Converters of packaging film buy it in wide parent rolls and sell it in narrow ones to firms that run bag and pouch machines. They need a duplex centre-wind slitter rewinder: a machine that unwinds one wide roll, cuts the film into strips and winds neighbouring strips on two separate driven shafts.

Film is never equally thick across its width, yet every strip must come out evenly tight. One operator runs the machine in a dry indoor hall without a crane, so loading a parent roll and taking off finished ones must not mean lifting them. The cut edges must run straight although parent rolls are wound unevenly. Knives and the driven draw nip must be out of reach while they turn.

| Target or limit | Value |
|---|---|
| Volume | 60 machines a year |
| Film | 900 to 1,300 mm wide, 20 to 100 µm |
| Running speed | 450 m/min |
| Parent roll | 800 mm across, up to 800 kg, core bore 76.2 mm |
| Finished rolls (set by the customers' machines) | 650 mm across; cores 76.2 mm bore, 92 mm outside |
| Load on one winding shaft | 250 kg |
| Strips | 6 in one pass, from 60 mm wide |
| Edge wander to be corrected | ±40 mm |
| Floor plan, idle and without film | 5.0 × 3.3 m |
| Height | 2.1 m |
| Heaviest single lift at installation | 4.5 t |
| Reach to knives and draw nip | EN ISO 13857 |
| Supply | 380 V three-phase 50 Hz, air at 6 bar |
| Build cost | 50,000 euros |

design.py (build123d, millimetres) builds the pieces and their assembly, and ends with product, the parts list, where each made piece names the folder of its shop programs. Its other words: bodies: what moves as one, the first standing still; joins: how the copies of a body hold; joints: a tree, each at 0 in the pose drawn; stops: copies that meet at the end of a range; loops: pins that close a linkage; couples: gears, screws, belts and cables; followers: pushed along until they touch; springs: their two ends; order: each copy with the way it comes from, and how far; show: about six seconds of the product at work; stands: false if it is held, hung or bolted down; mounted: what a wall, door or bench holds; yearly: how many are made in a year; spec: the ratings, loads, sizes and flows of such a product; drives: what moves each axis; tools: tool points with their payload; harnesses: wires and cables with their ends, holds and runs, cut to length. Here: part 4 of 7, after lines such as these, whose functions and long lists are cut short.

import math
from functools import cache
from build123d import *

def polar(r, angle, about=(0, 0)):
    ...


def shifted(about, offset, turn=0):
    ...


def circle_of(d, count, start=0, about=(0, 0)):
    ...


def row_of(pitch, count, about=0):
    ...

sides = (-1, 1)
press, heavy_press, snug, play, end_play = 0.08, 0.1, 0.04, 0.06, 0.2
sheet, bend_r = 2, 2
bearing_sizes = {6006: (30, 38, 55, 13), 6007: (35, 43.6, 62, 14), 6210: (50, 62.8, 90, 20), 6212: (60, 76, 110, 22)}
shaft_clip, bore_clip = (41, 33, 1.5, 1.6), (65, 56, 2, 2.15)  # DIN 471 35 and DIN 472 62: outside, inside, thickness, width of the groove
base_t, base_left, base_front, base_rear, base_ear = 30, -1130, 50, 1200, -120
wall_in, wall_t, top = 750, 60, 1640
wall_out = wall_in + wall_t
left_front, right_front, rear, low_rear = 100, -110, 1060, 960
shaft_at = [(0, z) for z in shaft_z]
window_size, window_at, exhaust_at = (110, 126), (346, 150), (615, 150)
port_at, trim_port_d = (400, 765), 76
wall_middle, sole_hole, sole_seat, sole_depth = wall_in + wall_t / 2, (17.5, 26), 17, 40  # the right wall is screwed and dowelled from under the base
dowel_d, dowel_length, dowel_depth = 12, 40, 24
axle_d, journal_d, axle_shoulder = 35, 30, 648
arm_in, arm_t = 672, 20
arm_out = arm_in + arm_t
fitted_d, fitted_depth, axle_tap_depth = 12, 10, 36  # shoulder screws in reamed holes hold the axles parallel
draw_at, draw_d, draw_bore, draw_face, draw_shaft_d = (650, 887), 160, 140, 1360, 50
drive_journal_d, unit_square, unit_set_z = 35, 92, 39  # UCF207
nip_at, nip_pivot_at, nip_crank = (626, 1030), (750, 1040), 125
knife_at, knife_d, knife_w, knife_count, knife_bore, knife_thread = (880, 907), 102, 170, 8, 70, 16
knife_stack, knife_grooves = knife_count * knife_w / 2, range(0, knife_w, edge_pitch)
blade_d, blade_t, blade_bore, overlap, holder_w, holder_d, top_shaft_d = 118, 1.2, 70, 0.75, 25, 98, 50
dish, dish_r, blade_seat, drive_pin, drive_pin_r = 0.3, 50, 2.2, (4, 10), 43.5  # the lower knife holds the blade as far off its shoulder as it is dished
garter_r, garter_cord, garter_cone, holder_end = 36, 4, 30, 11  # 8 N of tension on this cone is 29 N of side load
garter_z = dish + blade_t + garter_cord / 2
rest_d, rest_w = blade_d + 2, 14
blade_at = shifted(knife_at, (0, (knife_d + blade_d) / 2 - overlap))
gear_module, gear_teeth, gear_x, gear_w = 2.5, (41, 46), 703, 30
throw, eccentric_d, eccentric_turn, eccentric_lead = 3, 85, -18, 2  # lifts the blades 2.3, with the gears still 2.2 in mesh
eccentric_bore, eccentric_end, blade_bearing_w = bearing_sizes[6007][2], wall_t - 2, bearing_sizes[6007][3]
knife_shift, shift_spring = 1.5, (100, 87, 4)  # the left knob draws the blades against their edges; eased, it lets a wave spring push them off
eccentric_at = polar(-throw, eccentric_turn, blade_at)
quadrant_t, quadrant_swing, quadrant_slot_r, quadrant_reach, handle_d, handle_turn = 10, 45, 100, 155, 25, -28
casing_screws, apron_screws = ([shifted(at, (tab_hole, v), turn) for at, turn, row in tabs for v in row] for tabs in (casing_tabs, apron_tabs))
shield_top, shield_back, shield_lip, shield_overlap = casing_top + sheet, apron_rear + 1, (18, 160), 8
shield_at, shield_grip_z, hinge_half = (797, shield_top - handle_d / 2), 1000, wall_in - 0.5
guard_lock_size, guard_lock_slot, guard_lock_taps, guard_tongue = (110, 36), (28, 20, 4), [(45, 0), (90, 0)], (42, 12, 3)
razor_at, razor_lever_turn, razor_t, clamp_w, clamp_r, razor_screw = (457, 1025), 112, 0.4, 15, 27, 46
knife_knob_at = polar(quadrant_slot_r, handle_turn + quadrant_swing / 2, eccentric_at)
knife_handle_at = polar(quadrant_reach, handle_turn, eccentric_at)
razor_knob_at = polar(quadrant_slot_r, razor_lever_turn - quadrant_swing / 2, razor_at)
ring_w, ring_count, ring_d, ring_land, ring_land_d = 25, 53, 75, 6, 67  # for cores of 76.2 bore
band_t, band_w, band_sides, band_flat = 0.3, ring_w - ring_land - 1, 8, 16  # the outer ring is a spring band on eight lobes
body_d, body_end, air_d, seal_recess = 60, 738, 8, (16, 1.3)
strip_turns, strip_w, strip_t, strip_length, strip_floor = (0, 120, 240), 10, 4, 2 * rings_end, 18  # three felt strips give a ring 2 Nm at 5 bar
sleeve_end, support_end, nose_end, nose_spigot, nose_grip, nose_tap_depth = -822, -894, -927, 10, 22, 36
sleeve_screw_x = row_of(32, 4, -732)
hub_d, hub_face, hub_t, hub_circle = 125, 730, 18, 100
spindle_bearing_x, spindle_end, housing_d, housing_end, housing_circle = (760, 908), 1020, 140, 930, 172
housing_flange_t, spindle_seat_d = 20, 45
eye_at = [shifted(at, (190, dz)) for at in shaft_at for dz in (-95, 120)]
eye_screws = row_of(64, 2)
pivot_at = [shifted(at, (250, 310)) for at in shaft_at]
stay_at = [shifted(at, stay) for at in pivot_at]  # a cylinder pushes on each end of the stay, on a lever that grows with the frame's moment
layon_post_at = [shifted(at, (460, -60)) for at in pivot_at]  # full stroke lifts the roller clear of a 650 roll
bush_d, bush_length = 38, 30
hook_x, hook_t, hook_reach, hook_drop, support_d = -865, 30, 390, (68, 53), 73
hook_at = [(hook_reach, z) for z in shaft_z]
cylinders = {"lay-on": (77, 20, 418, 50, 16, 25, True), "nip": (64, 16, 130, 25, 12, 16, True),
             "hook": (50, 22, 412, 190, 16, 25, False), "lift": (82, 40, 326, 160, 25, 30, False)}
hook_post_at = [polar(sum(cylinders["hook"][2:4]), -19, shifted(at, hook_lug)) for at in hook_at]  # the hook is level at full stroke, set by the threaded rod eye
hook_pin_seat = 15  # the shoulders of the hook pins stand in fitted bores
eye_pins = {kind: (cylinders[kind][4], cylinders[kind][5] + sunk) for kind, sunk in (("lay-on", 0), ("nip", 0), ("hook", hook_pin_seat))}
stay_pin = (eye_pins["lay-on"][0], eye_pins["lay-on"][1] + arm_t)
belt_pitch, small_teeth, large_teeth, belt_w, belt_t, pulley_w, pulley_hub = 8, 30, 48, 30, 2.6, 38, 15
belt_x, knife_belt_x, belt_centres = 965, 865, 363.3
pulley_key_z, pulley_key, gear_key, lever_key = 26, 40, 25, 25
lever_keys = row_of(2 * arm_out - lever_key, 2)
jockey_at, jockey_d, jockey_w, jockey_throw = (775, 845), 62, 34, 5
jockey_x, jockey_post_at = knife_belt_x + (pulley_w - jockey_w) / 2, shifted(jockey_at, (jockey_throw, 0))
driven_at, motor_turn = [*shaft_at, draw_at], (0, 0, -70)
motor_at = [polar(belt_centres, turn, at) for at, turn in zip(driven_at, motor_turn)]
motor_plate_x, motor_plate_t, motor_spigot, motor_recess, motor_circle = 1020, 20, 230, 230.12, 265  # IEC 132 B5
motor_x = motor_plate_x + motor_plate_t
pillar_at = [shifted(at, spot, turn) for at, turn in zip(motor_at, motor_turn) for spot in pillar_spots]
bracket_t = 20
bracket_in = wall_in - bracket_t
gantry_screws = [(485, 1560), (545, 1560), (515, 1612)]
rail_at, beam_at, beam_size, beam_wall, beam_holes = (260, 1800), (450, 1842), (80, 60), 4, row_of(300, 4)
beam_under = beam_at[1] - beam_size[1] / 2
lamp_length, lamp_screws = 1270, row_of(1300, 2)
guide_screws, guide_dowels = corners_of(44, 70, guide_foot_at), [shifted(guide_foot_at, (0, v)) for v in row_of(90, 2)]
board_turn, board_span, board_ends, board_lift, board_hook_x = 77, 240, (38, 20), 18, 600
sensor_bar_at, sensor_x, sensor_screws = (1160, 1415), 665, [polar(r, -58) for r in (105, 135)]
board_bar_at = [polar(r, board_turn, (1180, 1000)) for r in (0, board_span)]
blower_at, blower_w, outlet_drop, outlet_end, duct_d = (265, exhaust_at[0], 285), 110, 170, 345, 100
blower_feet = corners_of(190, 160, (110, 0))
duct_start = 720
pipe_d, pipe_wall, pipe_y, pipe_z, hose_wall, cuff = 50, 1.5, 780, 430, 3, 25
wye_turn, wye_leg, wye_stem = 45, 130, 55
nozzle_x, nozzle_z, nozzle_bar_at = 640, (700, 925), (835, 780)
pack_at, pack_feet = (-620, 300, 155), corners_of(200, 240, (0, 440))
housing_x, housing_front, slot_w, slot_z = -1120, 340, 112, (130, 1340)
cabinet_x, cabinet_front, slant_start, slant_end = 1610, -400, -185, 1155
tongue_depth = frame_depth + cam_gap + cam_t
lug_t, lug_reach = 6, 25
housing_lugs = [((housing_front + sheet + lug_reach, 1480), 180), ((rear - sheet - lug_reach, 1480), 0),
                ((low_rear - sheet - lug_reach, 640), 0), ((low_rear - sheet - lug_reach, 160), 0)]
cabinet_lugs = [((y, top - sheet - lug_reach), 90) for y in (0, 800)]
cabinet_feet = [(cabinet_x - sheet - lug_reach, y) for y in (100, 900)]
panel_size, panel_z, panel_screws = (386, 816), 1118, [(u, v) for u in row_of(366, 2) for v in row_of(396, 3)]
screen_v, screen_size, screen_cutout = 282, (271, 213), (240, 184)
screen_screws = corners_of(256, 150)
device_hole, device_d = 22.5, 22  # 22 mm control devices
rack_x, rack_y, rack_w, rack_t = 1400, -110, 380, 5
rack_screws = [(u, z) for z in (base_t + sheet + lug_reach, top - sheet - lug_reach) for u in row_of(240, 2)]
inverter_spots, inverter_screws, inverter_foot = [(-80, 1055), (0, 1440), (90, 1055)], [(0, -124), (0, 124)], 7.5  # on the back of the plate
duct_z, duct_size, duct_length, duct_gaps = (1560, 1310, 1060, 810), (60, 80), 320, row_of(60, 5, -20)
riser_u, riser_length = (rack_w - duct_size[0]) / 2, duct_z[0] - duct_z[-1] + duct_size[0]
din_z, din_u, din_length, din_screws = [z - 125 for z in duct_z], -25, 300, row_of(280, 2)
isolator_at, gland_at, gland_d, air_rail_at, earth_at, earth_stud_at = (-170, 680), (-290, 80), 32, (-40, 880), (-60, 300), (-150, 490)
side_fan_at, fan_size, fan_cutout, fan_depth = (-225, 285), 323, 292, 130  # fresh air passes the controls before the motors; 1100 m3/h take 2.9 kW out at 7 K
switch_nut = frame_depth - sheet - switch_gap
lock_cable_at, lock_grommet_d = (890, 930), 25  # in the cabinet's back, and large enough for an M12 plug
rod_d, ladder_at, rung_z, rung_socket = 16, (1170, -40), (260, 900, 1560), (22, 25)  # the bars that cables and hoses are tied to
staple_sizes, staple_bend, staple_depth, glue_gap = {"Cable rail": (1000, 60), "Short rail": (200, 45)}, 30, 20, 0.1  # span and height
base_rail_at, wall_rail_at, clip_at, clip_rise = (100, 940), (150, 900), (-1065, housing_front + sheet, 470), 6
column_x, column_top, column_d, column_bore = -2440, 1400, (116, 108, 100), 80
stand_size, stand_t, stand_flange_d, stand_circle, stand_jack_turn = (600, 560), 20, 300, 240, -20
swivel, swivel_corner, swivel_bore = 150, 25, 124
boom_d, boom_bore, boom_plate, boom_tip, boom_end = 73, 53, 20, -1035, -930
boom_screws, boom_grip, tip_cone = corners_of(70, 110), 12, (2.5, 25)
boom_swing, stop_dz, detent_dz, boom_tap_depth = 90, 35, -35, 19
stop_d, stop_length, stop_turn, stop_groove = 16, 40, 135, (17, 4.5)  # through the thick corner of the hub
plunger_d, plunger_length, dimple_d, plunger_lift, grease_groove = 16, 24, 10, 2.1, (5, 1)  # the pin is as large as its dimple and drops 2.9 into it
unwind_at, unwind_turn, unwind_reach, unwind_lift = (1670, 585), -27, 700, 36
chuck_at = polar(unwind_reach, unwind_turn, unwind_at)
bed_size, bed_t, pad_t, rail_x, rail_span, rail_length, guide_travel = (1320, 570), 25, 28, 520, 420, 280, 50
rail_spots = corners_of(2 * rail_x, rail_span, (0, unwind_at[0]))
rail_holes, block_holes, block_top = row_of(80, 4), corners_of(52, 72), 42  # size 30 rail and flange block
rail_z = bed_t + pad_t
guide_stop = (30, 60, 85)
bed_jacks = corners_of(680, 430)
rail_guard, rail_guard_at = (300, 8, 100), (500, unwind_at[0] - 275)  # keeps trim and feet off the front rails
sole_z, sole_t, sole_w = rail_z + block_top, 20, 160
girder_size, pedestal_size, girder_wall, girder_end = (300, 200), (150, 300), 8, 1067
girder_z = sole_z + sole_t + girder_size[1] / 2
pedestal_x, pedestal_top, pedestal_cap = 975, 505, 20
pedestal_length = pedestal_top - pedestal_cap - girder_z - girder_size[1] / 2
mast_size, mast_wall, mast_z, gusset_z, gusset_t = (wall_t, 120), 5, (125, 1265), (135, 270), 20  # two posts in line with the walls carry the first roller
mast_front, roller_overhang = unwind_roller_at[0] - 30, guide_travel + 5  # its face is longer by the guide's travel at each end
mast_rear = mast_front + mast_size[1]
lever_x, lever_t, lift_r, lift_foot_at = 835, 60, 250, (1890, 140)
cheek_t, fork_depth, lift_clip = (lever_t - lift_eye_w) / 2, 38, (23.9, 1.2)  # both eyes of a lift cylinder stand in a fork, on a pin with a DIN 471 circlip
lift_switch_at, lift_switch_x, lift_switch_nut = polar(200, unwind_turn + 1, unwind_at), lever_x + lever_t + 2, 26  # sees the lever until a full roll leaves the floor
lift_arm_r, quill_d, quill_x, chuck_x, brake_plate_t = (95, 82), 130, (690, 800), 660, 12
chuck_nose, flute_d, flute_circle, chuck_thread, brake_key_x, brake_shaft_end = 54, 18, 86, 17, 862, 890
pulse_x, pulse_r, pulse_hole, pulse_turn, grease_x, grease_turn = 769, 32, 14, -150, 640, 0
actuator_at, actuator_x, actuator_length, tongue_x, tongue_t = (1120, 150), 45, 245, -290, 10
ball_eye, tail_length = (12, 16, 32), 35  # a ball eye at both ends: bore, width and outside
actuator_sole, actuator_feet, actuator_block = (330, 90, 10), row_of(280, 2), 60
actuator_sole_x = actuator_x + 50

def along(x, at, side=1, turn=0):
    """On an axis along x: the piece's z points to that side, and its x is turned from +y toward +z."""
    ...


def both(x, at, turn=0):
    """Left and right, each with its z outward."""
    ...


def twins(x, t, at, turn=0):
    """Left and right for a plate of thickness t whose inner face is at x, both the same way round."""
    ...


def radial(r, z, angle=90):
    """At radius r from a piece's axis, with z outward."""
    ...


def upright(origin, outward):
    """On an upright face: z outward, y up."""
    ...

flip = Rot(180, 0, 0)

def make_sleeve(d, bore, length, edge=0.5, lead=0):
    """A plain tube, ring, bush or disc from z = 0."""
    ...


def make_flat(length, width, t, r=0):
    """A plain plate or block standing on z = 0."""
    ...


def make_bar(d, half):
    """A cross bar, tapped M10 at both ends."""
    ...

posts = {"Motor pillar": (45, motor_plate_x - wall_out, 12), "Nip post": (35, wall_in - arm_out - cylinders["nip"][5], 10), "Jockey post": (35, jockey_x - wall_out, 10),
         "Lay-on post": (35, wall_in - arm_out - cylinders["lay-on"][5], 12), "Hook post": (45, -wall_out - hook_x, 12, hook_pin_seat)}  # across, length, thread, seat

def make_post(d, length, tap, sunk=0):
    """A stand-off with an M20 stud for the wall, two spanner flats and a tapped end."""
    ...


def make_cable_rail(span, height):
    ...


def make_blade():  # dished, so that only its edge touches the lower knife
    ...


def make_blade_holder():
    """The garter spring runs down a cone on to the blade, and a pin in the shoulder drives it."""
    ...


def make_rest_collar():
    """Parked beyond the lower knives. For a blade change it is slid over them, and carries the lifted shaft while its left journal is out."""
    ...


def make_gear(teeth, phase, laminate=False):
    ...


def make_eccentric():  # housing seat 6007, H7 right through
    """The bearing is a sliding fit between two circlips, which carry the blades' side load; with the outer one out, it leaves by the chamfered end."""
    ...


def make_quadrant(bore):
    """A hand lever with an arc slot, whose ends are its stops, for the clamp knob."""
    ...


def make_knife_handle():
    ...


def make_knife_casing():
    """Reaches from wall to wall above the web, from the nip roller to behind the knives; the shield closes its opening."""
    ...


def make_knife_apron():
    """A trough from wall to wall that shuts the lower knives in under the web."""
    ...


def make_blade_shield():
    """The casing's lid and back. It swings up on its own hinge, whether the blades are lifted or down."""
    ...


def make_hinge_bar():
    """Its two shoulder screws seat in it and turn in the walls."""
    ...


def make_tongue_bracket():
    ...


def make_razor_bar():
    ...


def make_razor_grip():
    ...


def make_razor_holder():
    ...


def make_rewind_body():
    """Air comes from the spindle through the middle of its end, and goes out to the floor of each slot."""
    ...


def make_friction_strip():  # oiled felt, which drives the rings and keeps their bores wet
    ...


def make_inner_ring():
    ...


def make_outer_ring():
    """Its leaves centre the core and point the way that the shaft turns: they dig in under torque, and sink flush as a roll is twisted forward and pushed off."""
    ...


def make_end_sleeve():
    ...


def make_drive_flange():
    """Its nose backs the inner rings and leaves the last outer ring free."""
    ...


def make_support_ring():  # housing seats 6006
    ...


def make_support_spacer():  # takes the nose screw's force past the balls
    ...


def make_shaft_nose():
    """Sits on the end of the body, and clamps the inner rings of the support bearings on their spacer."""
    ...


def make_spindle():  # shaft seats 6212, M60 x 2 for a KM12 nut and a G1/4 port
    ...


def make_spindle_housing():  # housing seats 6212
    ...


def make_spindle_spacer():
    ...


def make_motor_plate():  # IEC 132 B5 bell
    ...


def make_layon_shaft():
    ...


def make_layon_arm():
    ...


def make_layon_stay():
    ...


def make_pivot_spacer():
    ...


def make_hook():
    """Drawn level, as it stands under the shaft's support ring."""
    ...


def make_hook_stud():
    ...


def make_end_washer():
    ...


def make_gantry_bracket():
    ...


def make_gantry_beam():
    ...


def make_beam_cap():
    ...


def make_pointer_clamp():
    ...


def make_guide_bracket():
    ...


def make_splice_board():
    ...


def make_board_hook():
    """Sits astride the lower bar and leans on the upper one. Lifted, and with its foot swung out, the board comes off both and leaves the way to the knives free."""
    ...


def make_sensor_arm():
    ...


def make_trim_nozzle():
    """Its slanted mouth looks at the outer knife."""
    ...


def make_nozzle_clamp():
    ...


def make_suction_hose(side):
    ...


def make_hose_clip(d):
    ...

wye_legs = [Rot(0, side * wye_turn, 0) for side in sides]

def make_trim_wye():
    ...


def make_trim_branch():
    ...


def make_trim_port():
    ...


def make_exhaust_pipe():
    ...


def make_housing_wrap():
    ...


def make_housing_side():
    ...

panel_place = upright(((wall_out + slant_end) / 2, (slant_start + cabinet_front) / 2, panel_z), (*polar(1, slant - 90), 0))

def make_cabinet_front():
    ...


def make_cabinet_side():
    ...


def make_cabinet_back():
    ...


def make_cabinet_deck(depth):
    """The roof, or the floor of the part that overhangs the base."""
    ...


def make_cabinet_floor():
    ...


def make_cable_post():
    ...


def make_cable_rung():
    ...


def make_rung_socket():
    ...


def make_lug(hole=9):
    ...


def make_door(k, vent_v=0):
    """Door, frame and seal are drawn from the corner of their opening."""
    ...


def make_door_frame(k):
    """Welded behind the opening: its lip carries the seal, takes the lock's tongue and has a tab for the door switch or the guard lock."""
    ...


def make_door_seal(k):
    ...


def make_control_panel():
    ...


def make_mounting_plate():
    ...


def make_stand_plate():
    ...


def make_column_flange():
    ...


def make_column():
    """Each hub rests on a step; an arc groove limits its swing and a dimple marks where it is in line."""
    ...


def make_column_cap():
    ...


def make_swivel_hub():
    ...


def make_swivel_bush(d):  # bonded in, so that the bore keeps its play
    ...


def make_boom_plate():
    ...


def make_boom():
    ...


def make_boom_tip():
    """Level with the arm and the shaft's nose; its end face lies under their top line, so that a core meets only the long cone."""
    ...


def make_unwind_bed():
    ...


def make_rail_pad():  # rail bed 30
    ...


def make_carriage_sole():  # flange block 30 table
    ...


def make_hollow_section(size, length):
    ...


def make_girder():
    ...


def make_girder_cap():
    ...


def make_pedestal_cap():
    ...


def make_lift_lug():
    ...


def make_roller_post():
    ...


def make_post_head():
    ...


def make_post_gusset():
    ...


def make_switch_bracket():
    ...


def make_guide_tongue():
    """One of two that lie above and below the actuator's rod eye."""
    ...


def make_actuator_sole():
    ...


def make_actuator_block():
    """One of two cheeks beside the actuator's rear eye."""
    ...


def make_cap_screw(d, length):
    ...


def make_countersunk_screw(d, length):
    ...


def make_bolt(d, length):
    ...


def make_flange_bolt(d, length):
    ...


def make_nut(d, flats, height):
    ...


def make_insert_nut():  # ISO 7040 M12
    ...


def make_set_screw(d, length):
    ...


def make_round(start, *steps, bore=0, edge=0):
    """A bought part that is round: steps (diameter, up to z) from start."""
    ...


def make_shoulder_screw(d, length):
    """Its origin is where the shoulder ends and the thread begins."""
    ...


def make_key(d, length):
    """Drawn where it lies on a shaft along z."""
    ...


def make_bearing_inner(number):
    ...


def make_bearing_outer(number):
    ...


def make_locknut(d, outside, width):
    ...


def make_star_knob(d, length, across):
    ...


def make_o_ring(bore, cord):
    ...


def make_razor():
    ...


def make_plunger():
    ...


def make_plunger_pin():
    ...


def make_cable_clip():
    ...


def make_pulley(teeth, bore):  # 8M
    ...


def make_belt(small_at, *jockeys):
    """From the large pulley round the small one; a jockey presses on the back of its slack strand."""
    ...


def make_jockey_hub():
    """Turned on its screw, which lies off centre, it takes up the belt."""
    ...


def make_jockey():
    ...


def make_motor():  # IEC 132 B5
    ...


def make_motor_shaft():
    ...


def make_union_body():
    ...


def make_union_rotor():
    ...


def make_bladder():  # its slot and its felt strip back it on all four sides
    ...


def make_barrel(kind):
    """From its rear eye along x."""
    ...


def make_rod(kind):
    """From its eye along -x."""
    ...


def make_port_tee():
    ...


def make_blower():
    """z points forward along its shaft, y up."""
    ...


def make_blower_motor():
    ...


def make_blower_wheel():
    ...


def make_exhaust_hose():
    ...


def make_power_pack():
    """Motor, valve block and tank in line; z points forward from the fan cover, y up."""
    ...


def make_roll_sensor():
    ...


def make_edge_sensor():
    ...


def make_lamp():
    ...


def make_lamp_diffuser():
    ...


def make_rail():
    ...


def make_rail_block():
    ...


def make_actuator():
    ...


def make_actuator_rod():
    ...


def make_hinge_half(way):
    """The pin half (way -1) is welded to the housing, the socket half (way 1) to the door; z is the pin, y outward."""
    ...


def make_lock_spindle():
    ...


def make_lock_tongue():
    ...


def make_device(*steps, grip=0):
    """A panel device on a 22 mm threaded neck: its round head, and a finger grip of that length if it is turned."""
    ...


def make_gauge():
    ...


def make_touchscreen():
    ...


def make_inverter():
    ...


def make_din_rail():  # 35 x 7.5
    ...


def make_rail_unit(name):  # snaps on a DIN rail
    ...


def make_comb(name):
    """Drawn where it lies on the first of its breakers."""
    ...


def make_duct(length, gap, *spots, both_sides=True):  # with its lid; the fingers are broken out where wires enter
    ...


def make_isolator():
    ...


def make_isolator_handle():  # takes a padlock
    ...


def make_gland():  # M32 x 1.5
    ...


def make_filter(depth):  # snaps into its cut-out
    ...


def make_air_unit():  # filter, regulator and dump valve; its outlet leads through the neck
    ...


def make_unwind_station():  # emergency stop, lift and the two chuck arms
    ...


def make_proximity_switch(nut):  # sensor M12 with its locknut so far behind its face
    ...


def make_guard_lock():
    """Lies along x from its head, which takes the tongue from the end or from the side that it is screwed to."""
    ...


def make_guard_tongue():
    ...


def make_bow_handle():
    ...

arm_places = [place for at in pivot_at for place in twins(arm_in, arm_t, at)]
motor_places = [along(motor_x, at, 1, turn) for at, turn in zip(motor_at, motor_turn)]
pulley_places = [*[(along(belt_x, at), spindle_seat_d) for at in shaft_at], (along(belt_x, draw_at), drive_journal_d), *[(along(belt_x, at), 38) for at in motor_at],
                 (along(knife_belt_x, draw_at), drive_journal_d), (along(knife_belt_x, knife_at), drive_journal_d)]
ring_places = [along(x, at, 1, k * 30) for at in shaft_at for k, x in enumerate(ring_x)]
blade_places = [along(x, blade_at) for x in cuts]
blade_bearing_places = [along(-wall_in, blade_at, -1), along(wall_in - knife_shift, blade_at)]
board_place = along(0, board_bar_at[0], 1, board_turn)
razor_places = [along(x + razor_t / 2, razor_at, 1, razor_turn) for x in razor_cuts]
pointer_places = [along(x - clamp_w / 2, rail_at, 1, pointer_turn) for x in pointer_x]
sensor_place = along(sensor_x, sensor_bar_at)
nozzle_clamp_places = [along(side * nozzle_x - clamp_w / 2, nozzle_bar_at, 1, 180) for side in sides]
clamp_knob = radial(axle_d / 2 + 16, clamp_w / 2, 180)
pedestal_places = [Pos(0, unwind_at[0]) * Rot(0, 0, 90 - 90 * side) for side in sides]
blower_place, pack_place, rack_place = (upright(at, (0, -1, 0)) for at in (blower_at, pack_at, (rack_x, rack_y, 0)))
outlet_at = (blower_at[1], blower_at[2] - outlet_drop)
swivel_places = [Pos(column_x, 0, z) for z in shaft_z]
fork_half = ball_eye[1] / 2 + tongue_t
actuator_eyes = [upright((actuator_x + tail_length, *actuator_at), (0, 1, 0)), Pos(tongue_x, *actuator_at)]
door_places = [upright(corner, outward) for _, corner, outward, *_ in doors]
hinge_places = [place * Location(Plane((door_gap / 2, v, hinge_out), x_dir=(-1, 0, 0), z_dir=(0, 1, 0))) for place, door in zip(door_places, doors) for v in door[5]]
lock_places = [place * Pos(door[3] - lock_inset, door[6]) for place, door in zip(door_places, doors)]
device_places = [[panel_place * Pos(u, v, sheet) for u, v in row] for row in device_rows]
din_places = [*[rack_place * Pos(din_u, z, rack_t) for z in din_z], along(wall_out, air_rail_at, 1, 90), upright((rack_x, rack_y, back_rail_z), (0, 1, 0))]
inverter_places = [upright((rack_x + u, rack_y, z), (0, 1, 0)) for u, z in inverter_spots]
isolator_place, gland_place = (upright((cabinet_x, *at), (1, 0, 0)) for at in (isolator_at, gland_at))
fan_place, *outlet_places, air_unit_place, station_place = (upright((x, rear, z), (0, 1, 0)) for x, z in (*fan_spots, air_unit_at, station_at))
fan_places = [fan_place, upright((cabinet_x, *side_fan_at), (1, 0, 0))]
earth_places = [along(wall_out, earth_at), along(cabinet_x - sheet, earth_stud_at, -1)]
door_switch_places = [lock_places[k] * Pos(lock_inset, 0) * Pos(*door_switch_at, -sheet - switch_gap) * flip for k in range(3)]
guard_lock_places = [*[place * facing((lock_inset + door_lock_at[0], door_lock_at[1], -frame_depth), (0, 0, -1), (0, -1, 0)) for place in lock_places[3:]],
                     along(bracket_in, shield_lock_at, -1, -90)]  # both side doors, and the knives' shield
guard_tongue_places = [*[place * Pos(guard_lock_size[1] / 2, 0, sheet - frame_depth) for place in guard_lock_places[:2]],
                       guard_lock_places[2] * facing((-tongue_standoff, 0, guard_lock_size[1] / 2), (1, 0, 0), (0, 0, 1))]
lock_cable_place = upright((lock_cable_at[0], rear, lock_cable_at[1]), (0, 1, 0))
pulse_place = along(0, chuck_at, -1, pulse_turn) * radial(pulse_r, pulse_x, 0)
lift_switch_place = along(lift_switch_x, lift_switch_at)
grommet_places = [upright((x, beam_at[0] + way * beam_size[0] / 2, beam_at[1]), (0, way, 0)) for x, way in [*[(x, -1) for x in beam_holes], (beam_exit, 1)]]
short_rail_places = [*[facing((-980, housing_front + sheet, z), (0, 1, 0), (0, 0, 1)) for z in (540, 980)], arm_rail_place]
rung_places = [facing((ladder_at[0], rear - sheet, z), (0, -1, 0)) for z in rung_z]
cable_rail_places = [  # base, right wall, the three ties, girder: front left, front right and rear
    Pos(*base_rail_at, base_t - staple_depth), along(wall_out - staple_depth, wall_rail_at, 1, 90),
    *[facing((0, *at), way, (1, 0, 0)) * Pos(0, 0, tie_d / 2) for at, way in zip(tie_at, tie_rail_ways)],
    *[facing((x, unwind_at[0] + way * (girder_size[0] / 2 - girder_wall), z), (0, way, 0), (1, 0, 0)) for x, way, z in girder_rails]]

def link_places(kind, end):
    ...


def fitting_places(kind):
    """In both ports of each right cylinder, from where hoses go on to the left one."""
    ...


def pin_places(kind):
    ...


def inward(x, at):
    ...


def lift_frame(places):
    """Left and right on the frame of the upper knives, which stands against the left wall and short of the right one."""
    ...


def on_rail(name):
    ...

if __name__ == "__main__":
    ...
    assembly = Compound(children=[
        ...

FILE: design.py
        *[place * make_blade_holder() for place in blade_places],  # Blade holder
        *[place * make_blade() for place in blade_places],  # Blade
        *[place * Pos(0, 0, garter_z) * make_o_ring(2 * garter_r - garter_cord, garter_cord) for place in blade_places],  # Blade spring
        *[place * Pos(drive_pin_r, 0, blade_seat) * flip * make_sleeve(drive_pin[0], 0, drive_pin[1], 0.4) for place in blade_places],  # Blade pin
        along(knife_stack + 1, blade_at) * make_rest_collar(),  # Rest collar-1
        along(knife_stack + 1, blade_at) * radial(top_shaft_d / 2 + 30, rest_w / 2) * make_set_screw(8, 30),  # Rest screw-1
        *[place * radial(top_shaft_d / 2 + 16, -holder_w / 2) * make_set_screw(8, 16) for place in blade_places],  # Holder screw
        along(gear_x, knife_at) * make_gear(gear_teeth[0], 90),  # Knife gear-1
        along(gear_x, blade_at) * make_gear(gear_teeth[1], 180 / gear_teeth[1] - 90, laminate=True),  # Blade gear-1
        *[along(gear_x + gear_w / 2, at) * make_key(top_shaft_d, gear_key) for at in (knife_at, blade_at)],  # Gear key
        *[along(gear_x, at) * radial(top_shaft_d / 2 + 12, gear_w - 7) * make_set_screw(8, 12) for at in (knife_at, blade_at)],  # Gear screw
        *[place * make_bearing_inner(6007) for place in blade_bearing_places],  # Blade bearing inner
        *[place * make_bearing_outer(6007) for place in blade_bearing_places],  # Blade bearing outer
        *[place * Pos(0, 0, blade_bearing_w) * make_sleeve(*shaft_clip[:3], 0) for place in blade_bearing_places],  # Journal circlip
        *[place * Pos(0, 0, z) * make_sleeve(*bore_clip[:3], 0) for place in blade_bearing_places for z in (-bore_clip[2], blade_bearing_w)],  # Eccentric circlip
        *[place * make_eccentric() for place in lift_frame(both(wall_in, eccentric_at, eccentric_turn))],  # Eccentric
        *[place * make_quadrant(eccentric_d) for place in lift_frame(both(wall_in - quadrant_t, eccentric_at, handle_turn))],  # Knife quadrant
        along(-knife_shift / 2, knife_handle_at, 1, handle_turn) * make_knife_handle(),  # Knife handle-1
        along(-wall_in, eccentric_at, -1) * make_sleeve(*shift_spring, 0),  # Shift spring-1
        along(0, (0, 0)) * make_knife_apron(),  # Knife apron-1
        along(0, (0, 0)) * make_knife_casing(),  # Knife casing-1
        *[place * make_cap_screw(6, 12) for at in apron_screws + casing_screws for place in inward(wall_in - sheet, at)],  # Guard screw
        along(0, (0, 0)) * make_blade_shield(),  # Blade shield-1
        along(0, shield_at) * make_hinge_bar(),  # Hinge bar-1
        *[place * make_shoulder_screw(fitted_d, wall_t + fitted_depth) for place in both(hinge_half - fitted_depth + 1, shield_at)],  # Shield pin
        upright((0, shield_back + sheet, shield_grip_z), (0, 1, 0)) * make_bow_handle(),  # Shield handle-1
        along(bracket_in - (guard_lock_size[1] + lug_t) / 2, (0, 0)) * make_tongue_bracket(),  # Tongue bracket-1
        *[place * make_guard_tongue() for place in guard_tongue_places],  # Guard tongue
        *[place * make_guard_lock() for place in guard_lock_places],  # Guard lock
        *[place * Pos(*spot, -sheet) * flip * make_cap_screw(5, 12) for place in guard_lock_places[:2] for spot in guard_lock_taps],  # Door lock screw
        *[guard_lock_places[2] * Pos(*spot, -bracket_t) * flip * make_cap_screw(5, 30) for spot in guard_lock_taps],  # Shield lock screw
        lock_cable_place * make_round(-sheet - 2, (lock_grommet_d + 2, -sheet), (lock_grommet_d, 0), (lock_grommet_d + 6, 6), bore=5.2),  # Lock grommet-1
        *[place * make_countersunk_screw(10, 30) for place in (*lift_frame(both(wall_in, knife_handle_at)), along(-wall_in, polar(quadrant_reach, razor_lever_turn, razor_at), -1))],  # Handle screw
        *[place * make_star_knob(10, 30, 40) for place in (*lift_frame(inward(wall_in - quadrant_t, knife_knob_at)), along(quadrant_t - wall_in, razor_knob_at))],  # Quadrant knob
        along(0, razor_at) * make_razor_bar(),  # Razor bar-1
        along(quadrant_t - wall_in, razor_at, -1, razor_lever_turn) * make_quadrant(axle_d + 0.1),  # Razor quadrant-1
        along(quadrant_t - wall_in, polar(quadrant_reach, razor_lever_turn, razor_at)) * make_razor_grip(),  # Razor grip-1
        *[place * make_razor_holder() for place in razor_places],  # Razor holder
        *[place * Pos(0, 0, -razor_t) * make_razor() for place in razor_places],  # Razor
        *[place * Pos(razor_screw, 0, -razor_t) * flip * make_cap_screw(5, 10) for place in razor_places],  # Razor screw
        *[place * clamp_knob * make_star_knob(6, 16, 32) for place in (*razor_places, sensor_place, *nozzle_clamp_places)],  # Clamp knob

        *[along(0, at) * make_rewind_body() for at in shaft_at],  # Rewind body
        *[along(0, at, 1, angle) * make_friction_strip() for at in shaft_at for angle in strip_turns],  # Friction strip
        *[along(0, at, 1, angle) * make_bladder() for at in shaft_at for angle in strip_turns],  # Bladder
        *[along(body_end + (end_play - seal_recess[1]) / 2, at) * make_o_ring(12, 2) for at in shaft_at],  # Shaft seal
        *[place * make_inner_ring() for place in ring_places],  # Inner ring
        *[place * Pos(0, 0, ring_land + band_w / 2) * make_outer_ring() for place in ring_places],  # Outer ring
        *[along(0, at) * make_end_sleeve() for at in shaft_at],  # End sleeve
        *[along(0, at) * radial((body_d - play) / 2 + 6, x, 180) * make_set_screw(6, 6) for at in shaft_at for x in sleeve_screw_x],  # Sleeve screw
        *[along(support_end, at) * make_support_ring() for at in shaft_at],  # Support ring
        *[along(support_end + bearing_sizes[6006][3], at) * make_support_spacer() for at in shaft_at],  # Support spacer
        *[place * make_bearing_inner(6006) for at in shaft_at for place in (along(support_end, at), along(sleeve_end + 2, at, -1))],  # Support bearing inner
        *[place * make_bearing_outer(6006) for at in shaft_at for place in (along(support_end, at), along(sleeve_end + 2, at, -1))],  # Support bearing outer
        *[along(support_end, at, -1) * make_shaft_nose() for at in shaft_at],  # Shaft nose
        *[along(support_end - nose_grip, at, -1) * make_cap_screw(12, 40) for at in shaft_at],  # Nose screw
        *[along(hub_face, at) * make_drive_flange() for at in shaft_at],  # Drive flange
        *[along(hub_face - 8, spot, -1) * make_cap_screw(10, 25) for at in shaft_at for spot in circle_of(hub_circle, 6, 0, at)],  # Drive flange screw

        *[along(0, at) * make_spindle() for at in shaft_at],  # Spindle
        *[along(0, at) * make_spindle_housing() for at in shaft_at],  # Spindle housing
        *[along(x, at) * make_bearing_inner(6212) for at in shaft_at for x in spindle_bearing_x],  # Spindle bearing inner
        *[along(x, at) * make_bearing_outer(6212) for at in shaft_at for x in spindle_bearing_x],  # Spindle bearing outer
        *[along(spindle_bearing_x[1], at, -1) * make_spindle_spacer() for at in shaft_at],  # Spindle spacer
        *[along(housing_end, at) * make_locknut(60, 80, 11) for at in shaft_at],  # Spindle nut
        *[along(wall_out + housing_flange_t, spot) * make_cap_screw(12, 40) for at in shaft_at for spot in circle_of(housing_circle, 6, 30, at)],  # Spindle housing screw
        *[along(spindle_end, at) * make_union_body() for at in shaft_at],  # Rotary union
        *[along(spindle_end, at) * make_union_rotor() for at in shaft_at],  # Rotary union rotor
        *[along(wall_in, at, -1, 180) * make_roll_sensor() for at in eye_at],  # Roll sensor
        *[along(wall_in - 6, (y + u, z), -1) * make_cap_screw(6, 16) for y, z in eye_at for u in eye_screws],  # Roll sensor screw

        *[along(wall_out, at) * make_post(*posts["Motor pillar"]) for at in pillar_at],  # Motor pillar
        *[place * Pos(0, 0, -motor_plate_t) * make_motor_plate() for place in motor_places],  # Motor plate
        *[along(motor_x, at) * make_flange_bolt(12, 40) for at in pillar_at],  # Pillar screw
        *[place * make_motor() for place in motor_places],  # Motor
        *[along(motor_x, at) * make_motor_shaft() for at in motor_at],  # Motor shaft
        *[place * Pos(u, v, 14) * make_bolt(12, 30) for place in motor_places for u, v in circle_of(motor_circle, 4, 45)],  # Motor bolt
        *[along(belt_x, at) * make_pulley(large_teeth, spindle_seat_d) for at in shaft_at],  # Spindle pulley
        *[along(x, draw_at) * make_pulley(large_teeth, drive_journal_d) for x in (belt_x, knife_belt_x)],  # Draw pulley
        *[along(belt_x, at) * make_pulley(small_teeth, 38) for at in motor_at],  # Motor pulley
        along(knife_belt_x, knife_at) * make_pulley(small_teeth, drive_journal_d),  # Knife pulley-1
        *[place * radial(bore / 2 + 12, pulley_w + pulley_hub / 2) * make_set_screw(8, 12) for place, bore in pulley_places],  # Pulley screw
        *[along(belt_x + pulley_key_z, at) * make_key(spindle_seat_d, pulley_key) for at in shaft_at],  # Spindle key
        *[along(belt_x + pulley_key_z, at) * make_key(38, pulley_key) for at in motor_at],  # Motor key
        *[place * make_key(drive_journal_d, pulley_key) for place in (along(belt_x + pulley_key_z, draw_at), along(knife_belt_x + pulley_key_z, draw_at), along(knife_belt_x + pulley_key_z, knife_at), along(-brake_key_x, chuck_at))],  # Journal key
        *[along(belt_x + (pulley_w - belt_w) / 2, at, 1, turn) * make_belt((belt_centres, 0)) for at, turn in zip(driven_at, motor_turn)],  # Drive belt
        along(knife_belt_x + (pulley_w - belt_w) / 2, draw_at) * make_belt(*[shifted(at, draw_at, 180) for at in (knife_at, jockey_at)]),  # Knife belt-1
        along(wall_out, jockey_post_at) * make_post(*posts["Jockey post"]),  # Jockey post-1
        along(jockey_x, jockey_at) * make_jockey_hub(),  # Jockey hub-1
        along(jockey_x, jockey_at) * make_jockey(),  # Jockey-1
        along(jockey_x + jockey_w + 6, jockey_post_at) * make_cap_screw(10, 60),  # Jockey screw-1

        *[along(0, at) * make_layon_shaft() for at in pivot_at],  # Lay-on shaft
        *[place * make_layon_arm() for place in arm_places],  # Lay-on arm
        *[along(0, at) * make_layon_stay() for at in stay_at],  # Lay-on stay
        *[place * make_shoulder_screw(*stay_pin) for at in stay_at for place in both(arm_in, at)],  # Stay pin
        *[along(x, at) * make_key(journal_d, lever_key) for at in (*pivot_at, nip_pivot_at) for x in lever_keys],  # Lever key
        *[place * radial((journal_d - play) / 2 + 12, arm_t / 2) * make_set_screw(8, 12) for place in arm_places],  # Lay-on set screw
        *[place * make_pivot_spacer() for at in (*pivot_at, nip_pivot_at) for place in both(arm_out, at)],  # Pivot spacer
        *[place * make_post(*posts["Lay-on post"]) for at in layon_post_at for place in inward(wall_in, at)],  # Lay-on post
        *[place * make_barrel("lay-on") for place in link_places("lay-on", 0)],  # Lay-on cylinder
        *[place * make_rod("lay-on") for place in link_places("lay-on", 1)],  # Lay-on rod
        *[place * make_shoulder_screw(*eye_pins["lay-on"]) for at in layon_post_at for place in inward(arm_out + cylinders["lay-on"][5], at)],  # Lay-on pin
        *[place * make_port_tee() for place in fitting_places("lay-on")],  # Port tee

        *[along(hook_x, at, 1, drop) * make_hook() for at, drop in zip(hook_at, hook_drop)],  # Support hook
        *[along(hook_x, at) * make_sleeve(bush_d, journal_d, bush_length) for at in hook_at],  # Hook bush
        *[along(-wall_out, at, -1) * make_hook_stud() for at in hook_at],  # Hook stud
        *[along(hook_x - end_play, at, -1) * make_end_washer() for at in hook_at],  # End washer
        *[along(hook_x - end_play - 5, at, -1) * make_cap_screw(10, 25) for at in hook_at],  # End screw
        *[along(-wall_out, at, -1) * make_post(*posts["Hook post"]) for at in hook_post_at],  # Hook post
        *[place * make_barrel("hook") for place in link_places("hook", 0)],  # Hook cylinder
        *[place * make_rod("hook") for place in link_places("hook", 1)],  # Hook rod
        *[place * Pos(0, 0, -hook_pin_seat) * make_shoulder_screw(*eye_pins["hook"]) for place in pin_places("hook")],  # Hook pin

        *[place * make_gantry_bracket() for place in twins(bracket_in, bracket_t, (0, 0))],  # Gantry bracket
        along(0, beam_at) * make_gantry_beam(),  # Gantry beam-1
        *[place * make_beam_cap() for place in both(wall_in, beam_at)],  # Beam cap
        *[place * make_round(-6, (22, -4), (20, 0), (27, 3), bore=14) for place in grommet_places],  # Grommet
        *[along(0, at) * make_bar(axle_d, bracket_in) for at in (rail_at, sensor_bar_at, *board_bar_at)],  # Cross bar
        *[place * make_cap_screw(10, 40) for at in (rail_at, sensor_bar_at, *board_bar_at) for place in both(wall_in, at)],  # Bar screw
        *[place * make_cap_screw(10, 40) for at in (*gantry_screws, *guide_screws) for place in inward(bracket_in, at)],  # Bracket screw
        *[place * make_sleeve(dowel_d, 0, dowel_length, 1.2) for at in guide_dowels for place in both(bracket_in, at)],  # Bracket dowel
        *[place * make_pointer_clamp() for place in pointer_places],  # Pointer clamp
        *[place * radial(28, clamp_w / 2, 0) * make_round(0, (10, 34), edge=1) for place in pointer_places],  # Laser pointer
        *[place * clamp_knob * make_round(-16, (6, 0), (16, 8), edge=0.8) for place in pointer_places],  # Thumb screw
        along(0, (beam_at[0], beam_under)) * make_lamp(),  # Lamp-1
        along(0, (beam_at[0], beam_under)) * make_lamp_diffuser(),  # Lamp diffuser-1
        *[Pos(x, beam_at[0], beam_under - 3) * flip * make_cap_screw(4, 8) for x in lamp_screws],  # Lamp screw
        *[place * make_guide_bracket() for place in twins(bracket_in, bracket_t, (0, 0))],  # Guide bracket
        board_place * make_splice_board(),  # Splice board-1
        *[board_place * Pos(0, 0, side * board_hook_x - lug_t / 2) * make_board_hook() for side in sides],  # Board hook
        sensor_place * make_sensor_arm(),  # Sensor arm-1
        sensor_place * make_edge_sensor(),  # Edge sensor-1
        *[sensor_place * Pos(u, v, clamp_w) * make_cap_screw(6, 25) for u, v in sensor_screws],  # Edge sensor screw

        blower_place * make_blower(),  # Blower-1
        blower_place * make_blower_motor(),  # Blower motor-1
        blower_place * make_blower_wheel(),  # Blower wheel-1
        pack_place * make_power_pack(),  # Power pack-1
        *[Pos(*shifted(at, spot), base_t + 12) * make_bolt(10, 30) for at, feet in ((blower_at, blower_feet), (pack_at, pack_feet)) for spot in feet],  # Foot bolt
        along(0, nozzle_bar_at) * make_bar(axle_d, wall_in),  # Nozzle bar-1
        *[place * make_nozzle_clamp() for place in nozzle_clamp_places],  # Nozzle clamp
        *[Pos(side * nozzle_x, pipe_y, nozzle_z[1]) * make_trim_nozzle() for side in sides],  # Trim nozzle
        Pos(0, pipe_y) * make_suction_hose(-1),  # Left suction hose-1
        Pos(0, pipe_y) * make_suction_hose(1),  # Right suction hose-1
        *[place * make_hose_clip(pipe_d) for side, leg in zip(sides, wye_legs)
          for place in (Pos(side * nozzle_x, pipe_y, nozzle_z[0] + 6), Pos(blower_at[0], pipe_y, pipe_z) * leg * Pos(0, 0, wye_leg - 18))],  # Suction hose clip
        Pos(blower_at[0], pipe_y, pipe_z) * make_trim_wye(),  # Trim wye-1
        Pos(blower_at[0], pipe_y, pipe_z) * make_trim_branch(),  # Trim branch-1
        Pos(blower_at[0] + outlet_end, *outlet_at) * make_exhaust_hose(),  # Exhaust hose-1
        *[place * make_hose_clip(duct_d) for place in (along(blower_at[0] + outlet_end - 6, outlet_at, -1), along(duct_start + 6, exhaust_at))],  # Hose clip
        along(duct_start, exhaust_at) * make_exhaust_pipe(),  # Exhaust pipe-1
        along(housing_x, port_at) * make_trim_port(),  # Trim port-1

        along(housing_x + sheet, (0, 0)) * make_housing_wrap(),  # Housing wrap-1
        along(housing_x, (0, 0)) * make_housing_side(),  # Housing side-1
        Pos(0, 0, base_t + sheet) * make_cabinet_front(),  # Cabinet front-1
        along(cabinet_x - sheet, (0, 0)) * make_cabinet_side(),  # Cabinet side-1
        Pos(0, 0, base_t) * make_cabinet_back(),  # Cabinet back-1
        Pos(0, 0, top - sheet) * make_cabinet_deck(rear),  # Cabinet roof-1
        Pos(0, 0, base_t) * make_cabinet_floor(),  # Cabinet floor-1
        *[along(side * wall_out, at, side, turn) * make_lug() for side, lugs in zip(sides, (housing_lugs, cabinet_lugs)) for at, turn in lugs],  # Lug
        *[Pos(x, y, base_t) * make_lug() for x, y in cabinet_feet],  # Lug
        *[rack_place * Pos(u, z, -lug_t) * Rot(0, 0, math.copysign(90, z - top / 2)) * make_lug(6) for u, z in rack_screws],  # Plate lug
        *[along(side * (wall_out + lug_t), at, side) * make_cap_screw(8, 20) for side, lugs in zip(sides, (housing_lugs, cabinet_lugs)) for at, _ in lugs],  # Lug screw
        *[Pos(x, y, base_t + lug_t) * make_cap_screw(8, 20) for x, y in cabinet_feet],  # Lug screw
        *[rack_place * Pos(u, z, rack_t) * make_cap_screw(6, 12) for u, z in rack_screws],  # Plate screw
        door_places[0] * make_door(0, 150),  # Lower door-1
        door_places[1] * make_door(1, 150),  # Upper door-1
        door_places[2] * make_door(2),  # Front door-1
        *[place * make_door(3) for place in door_places[3:]],  # Side door
        *[place * make_hinge_half(-1) for place in hinge_places],  # Hinge pin
        *[place * make_hinge_half(1) for place in hinge_places],  # Hinge socket
        door_places[0] * make_door_frame(0),  # Lower door frame-1
        door_places[1] * make_door_frame(1),  # Upper door frame-1
        door_places[2] * make_door_frame(2),  # Front door frame-1
        *[place * make_door_frame(3) for place in door_places[3:]],  # Side door frame
        door_places[0] * make_door_seal(0),  # Lower door seal-1
        door_places[1] * make_door_seal(1),  # Upper door seal-1
        door_places[2] * make_door_seal(2),  # Front door seal-1
        *[place * make_door_seal(3) for place in door_places[3:]],  # Side door seal
        *[place * make_round(-20, (device_d, 0), (28, 4), bore=14.1, edge=1) for place in lock_places],  # Lock
        *[place * make_lock_spindle() for place in lock_places],  # Lock spindle
        *[place * Pos(0, 0, -sheet) * flip * make_nut(device_d, 27, 5) for place in lock_places],  # Lock nut
        *[place * Pos(0, 0, -tongue_depth) * make_lock_tongue() for place in lock_places],  # Lock tongue
        *[place * Pos(0, 0, -tongue_depth) * flip * make_cap_screw(5, 10) for place in lock_places],  # Tongue screw

        panel_place * make_control_panel(),  # Control panel-1
        *[panel_place * Pos(u, v, -sheet) * flip * make_round(-0.9, (6.4, 0), (8.7, 2), bore=5) for u, v in panel_screws],  # Clinch nut
        *[panel_place * Pos(u, v, sheet) * make_round(-10, (5, 0), (9.5, 2.75), edge=1.2) for u, v in panel_screws],  # Panel screw
        panel_place * Pos(0, screen_v, sheet) * make_touchscreen(),  # Touchscreen-1
        panel_place * Pos(0, screen_v, sheet + 7) * make_flat(222, 140, 1.5),  # Touchscreen glass-1
        *[panel_place * Pos(u, screen_v + v) * flip * make_cap_screw(4, 8) for u, v in screen_screws],  # Screen screw
        *[place * make_device((30, 8), (23, 13)) for place in device_places[0][::2]],  # Start button
        *[place * make_device((30, 8), (23, 13)) for place in (device_places[0][3], device_places[1][0])],  # Stop button
        *[place * make_device((30, 8), (23, 13)) for place in (device_places[0][1], *device_places[1][1:3])],  # Jog button
        device_places[1][3] * make_device((30, 10), (20, 20), (42, 34)),  # Emergency stop-1
        *[place * make_device((30, 14), grip=46) for place in device_places[2]],  # Hand valve
        *[place * make_device((30, 14), grip=46) for place in device_places[5][3:]],  # Shaft valve
        *[place * make_gauge() for place in device_places[3]],  # Gauge
        *[place * make_device((28, 6), (24, 30)) for place in (*device_places[4], device_places[5][0])],  # Regulator
        *[place * Rot(0, 0, 90) * make_device((30, 12), grip=32) for place in device_places[5][1:3]],  # Selector switch
        *[place * Pos(0, 0, -sheet) * flip * make_nut(device_d, 27, 5) for row in device_places for place in row],  # Device nut
        rack_place * make_mounting_plate(),  # Mounting plate-1
        *[place * make_inverter() for place in inverter_places],  # Inverter
        *[place * Pos(*spot, inverter_foot) * make_cap_screw(5, 12) for place in inverter_places for spot in inverter_screws],  # Inverter screw
        *[place * make_din_rail() for place in din_places],  # DIN rail
        *[place * Pos(u, 0, 1) * make_cap_screw(5, 8) for place in din_places for u in din_screws],  # DIN rail screw
        *[place * make_rail_unit("Controller") for place in on_rail("Controller")],  # Controller
        *[place * make_rail_unit("Analogue module") for place in on_rail("Analogue module")],  # Analogue module
        *[place * make_rail_unit("Safety relay") for place in on_rail("Safety relay")],  # Safety relay
        *[place * make_rail_unit("Standstill monitor") for place in on_rail("Standstill monitor")],  # Standstill monitor
        *[place * make_rail_unit("Guide driver") for place in on_rail("Guide driver")],  # Guide driver
        *[place * make_rail_unit("Power supply") for place in on_rail("Power supply")],  # Power supply
        *[place * make_rail_unit("Circuit breaker") for place in on_rail("Circuit breaker")],  # Circuit breaker
        *[place * make_rail_unit("Small breaker") for place in on_rail("Small breaker")],  # Small breaker
        *[place * make_rail_unit("Sensor breaker") for place in on_rail("Sensor breaker")],  # Sensor breaker
        *[place * make_rail_unit("Control breaker") for place in on_rail("Control breaker")],  # Control breaker
        *[place * make_rail_unit("Safety breaker") for place in on_rail("Safety breaker")],  # Safety breaker
        *[place * make_rail_unit("Guide breaker") for place in on_rail("Guide breaker")],  # Guide breaker
        on_rail("Circuit breaker")[0] * make_comb("Power comb"),  # Power comb-1
        on_rail("Control breaker")[0] * make_comb("Control comb"),  # Control comb-1
        *[place * make_rail_unit("Earth terminal") for place in on_rail("Earth terminal")],  # Earth terminal
        *[place * make_rail_unit("Contactor") for place in on_rail("Contactor")],  # Contactor
        *[place * make_rail_unit("Motor starter") for place in on_rail("Motor starter")],  # Motor starter
        *[place * make_rail_unit("Brake driver") for place in on_rail("Brake driver")],  # Brake driver
        *[place * make_rail_unit("Terminal strip") for place in on_rail("Terminal strip")],  # Terminal strip
        *[place * make_rail_unit("Air manifold") for place in on_rail("Air manifold")],  # Air manifold
        *[place * make_rail_unit("Balance manifold") for place in on_rail("Balance manifold")],  # Balance manifold
        *[place * make_rail_unit("Proportional valve") for place in on_rail("Proportional valve")],  # Proportional valve
        *[rack_place * Pos((duct_length - rack_w) / 2, z, rack_t) * make_duct(duct_length, 52, *[u + (rack_w - duct_length) / 2 for u in duct_gaps]) for z in duct_z],  # Duct
        rack_place * Pos(riser_u, sum(duct_z) / len(duct_z), rack_t) * Rot(0, 0, 90) * make_duct(riser_length, 56, *row_of(duct_z[0] - duct_z[1], len(duct_z)), both_sides=False),  # Riser duct-1
        isolator_place * Pos(0, 0, -sheet) * make_isolator(),  # Isolator-1
        isolator_place * make_isolator_handle(),  # Isolator handle-1
        gland_place * make_gland(),  # Mains gland-1
        gland_place * Pos(0, 0, -sheet) * flip * make_nut(gland_d, 40, 6),  # Gland nut-1
        earth_places[0] * Pos(0, 0, 1.5) * make_cap_screw(8, 16),  # Earth screw-1
        earth_places[1] * make_round(0, (16, 2), (8, 16)),  # Earth stud-1
        earth_places[1] * Pos(0, 0, 3.5) * make_nut(8, 13, 6.8),  # Earth nut-1
        *[place * make_filter(fan_depth) for place in fan_places],  # Filter fan
        *[place * make_filter(20) for place in outlet_places],  # Outlet filter
        air_unit_place * make_air_unit(),  # Air unit-1
        station_place * make_unwind_station(),  # Unwind station-1
        *[place * Pos(0, 0, -sheet) * flip * make_nut(device_d, 27, 5) for place in (air_unit_place, station_place)],  # Neck nut
        *[place * make_proximity_switch(switch_nut) for place in door_switch_places],  # Door switch
        *[place * Pos(0, 0, switch_nut - sheet) * flip * make_nut(12, 17, 4) for place in door_switch_places],  # Switch nut
        pulse_place * make_proximity_switch(quill_d / 2 - pulse_r),  # Pulse switch-1
        Pos(*ladder_at, base_t + sheet) * make_cable_post(),  # Cable post-1
        *[place * make_cable_rung() for place in rung_places],  # Cable rung
        *[place * make_rung_socket() for place in [*rung_places, Pos(*ladder_at, top - sheet) * flip]],  # Rung socket
        *[place * make_cable_rail(*staple_sizes["Cable rail"]) for place in cable_rail_places],  # Cable rail
        *[place * make_cable_rail(*staple_sizes["Short rail"]) for place in short_rail_places],  # Short rail
        upright(clip_at, (0, 1, 0)) * make_cable_clip(),  # Cable clip-1

        Pos(column_x, 0) * make_stand_plate(),  # Stand plate-1
        Pos(column_x, 0, stand_t) * make_column_flange(),  # Column flange-1
        Pos(column_x, 0) * make_column(),  # Column-1
        Pos(column_x, 0, column_top) * make_column_cap(),  # Column cap-1
        *[Pos(x, y, 2 * stand_t) * make_bolt(16, 40) for x, y in circle_of(stand_circle, 4, 0, (column_x, 0))],  # Column bolt
        *[Pos(x, y, stand_t + 70) * make_bolt(16, 70) for x, y in circle_of(stand_circle, 4, stand_jack_turn, (column_x, 0))],  # Plumbing bolt
        *[Pos(x, y, 2 * stand_t) * make_nut(16, 24, 14.8) for x, y in circle_of(stand_circle, 4, stand_jack_turn, (column_x, 0))],  # Plumbing nut
        *[place * make_swivel_hub() for place in swivel_places],  # Swivel hub
        swivel_places[0] * make_swivel_bush(column_d[1]),  # Lower swivel bush-1
        swivel_places[1] * make_swivel_bush(column_d[2]),  # Upper swivel bush-1
        *[place * radial(d / 2 - 4 + stop_length, stop_dz, stop_turn) * make_set_screw(stop_d, stop_length) for place, d in zip(swivel_places, column_d[1:])],  # Swivel stop
        *[place * radial(d / 2 + plunger_lift, detent_dz) * make_plunger() for place, d in zip(swivel_places, column_d[1:])],  # Detent
        *[place * radial(d / 2 + plunger_lift, detent_dz) * make_plunger_pin() for place, d in zip(swivel_places, column_d[1:])],  # Detent pin
        *[along(column_x + swivel / 2, at) * make_boom_plate() for at in shaft_at],  # Unloading arm plate
        *[along(column_x + swivel / 2 + 6, at) * make_boom() for at in shaft_at],  # Unloading arm
        *[along(boom_tip, at) * make_boom_tip() for at in shaft_at],  # Unloading arm tip
        *[along(column_x + swivel / 2 + boom_grip, shifted(at, spot)) * make_cap_screw(12, 25) for at in shaft_at for spot in boom_screws],  # Unloading arm screw

        Pos(0, unwind_at[0]) * make_unwind_bed(),  # Unwind bed-1
        *[Pos(u, unwind_at[0] + v, 70) * make_bolt(20, 70) for u, v in bed_jacks],  # Bed jack bolt
        *[Pos(u, unwind_at[0] + v, bed_t) * make_nut(20, 30, 18) for u, v in bed_jacks],  # Bed jack nut
        *[Pos(x, y, bed_t) * make_rail_pad() for x, y in rail_spots],  # Rail pad
        *[place * Pos(rail_x - sole_w / 2 - guide_travel - 15, 0, bed_t) * make_flat(*guide_stop) for place in pedestal_places],  # Guide stop
        *[Pos(side * rail_guard_at[0], rail_guard_at[1], bed_t) * make_flat(*rail_guard) for side in sides],  # Rail guard
        *[Pos(x, y, rail_z) * make_rail() for x, y in rail_spots],  # Rail
        *[Pos(x + u, y, rail_z + 14) * make_cap_screw(8, 30) for x, y in rail_spots for u in rail_holes],  # Rail screw
        *[Pos(x, y, rail_z) * make_rail_block() for x, y in rail_spots],  # Rail block
        *[Pos(side * rail_x, unwind_at[0], sole_z) * make_carriage_sole() for side in sides],  # Carriage sole
        *[Pos(x + u, y + v, sole_z + sole_t) * make_cap_screw(10, 35) for x, y in rail_spots for u, v in block_holes],  # Block screw
        along(-girder_end, (unwind_at[0], girder_z)) * make_girder(),  # Girder-1
        *[place * make_girder_cap() for place in both(girder_end, (unwind_at[0], girder_z))],  # Girder cap
        *[place * Pos(pedestal_x, 0, pedestal_top - pedestal_cap) * Rot(0, 180, 0) * make_hollow_section(pedestal_size, pedestal_length) for place in pedestal_places],  # Pedestal
        *[place * Pos(pedestal_x, 0, pedestal_top - pedestal_cap) * make_pedestal_cap() for place in pedestal_places],  # Pedestal cap
        *[place * make_lift_lug() for x in (lever_x, lever_x + lever_t - cheek_t) for place in twins(x, cheek_t, lift_foot_at)],  # Lift lug
        *[Pos(side * wall_middle, mast_front + mast_size[1] / 2, mast_z[0]) * make_roller_post() for side in sides],  # Roller post
        *[place * make_post_head() for place in twins(wall_in, mast_size[0], (0, 0))],  # Post head
        *[place * make_post_gusset() for place in both(wall_middle - gusset_t / 2, ((mast_rear + unwind_at[0] - girder_size[0] / 2) / 2, sum(gusset_z) / 2))],  # Post gusset
        lift_switch_place * Pos(0, 0, lift_switch_nut - lug_t) * make_switch_bracket(),  # Switch bracket-1
        lift_switch_place * make_proximity_switch(lift_switch_nut),  # Lift switch-1
        lift_switch_place * Pos(0, 0, lift_switch_nut - lug_t) * flip * make_nut(12, 17, 4),  # Switch nut-4
        *[actuator_eyes[1] * Pos(0, 0, z) * make_guide_tongue() for z in (-fork_half, ball_eye[1] / 2)],  # Guide tongue
        Pos(actuator_sole_x, actuator_at[0], base_t) * make_actuator_sole(),  # Actuator sole-1
        *[actuator_eyes[0] * Pos(0, 0, z) * make_actuator_block() for z in (-fork_half, ball_eye[1] / 2)],  # Actuator block
        *[Pos(actuator_sole_x + u, actuator_at[0], base_t + actuator_sole[2]) * make_bolt(10, 30) for u in actuator_feet],  # Foot bolt
        along(actuator_x, actuator_at, -1, 180) * make_actuator(),  # Guide actuator-1
        along(tongue_x, actuator_at) * make_actuator_rod(),  # Guide actuator rod-1
        *[place * Pos(0, 0, fork_half) * make_cap_screw(12, 55) for place in actuator_eyes],  # Actuator screw
        *[place * flip * Pos(0, 0, fork_half) * make_insert_nut() for place in actuator_eyes],  # Actuator nut
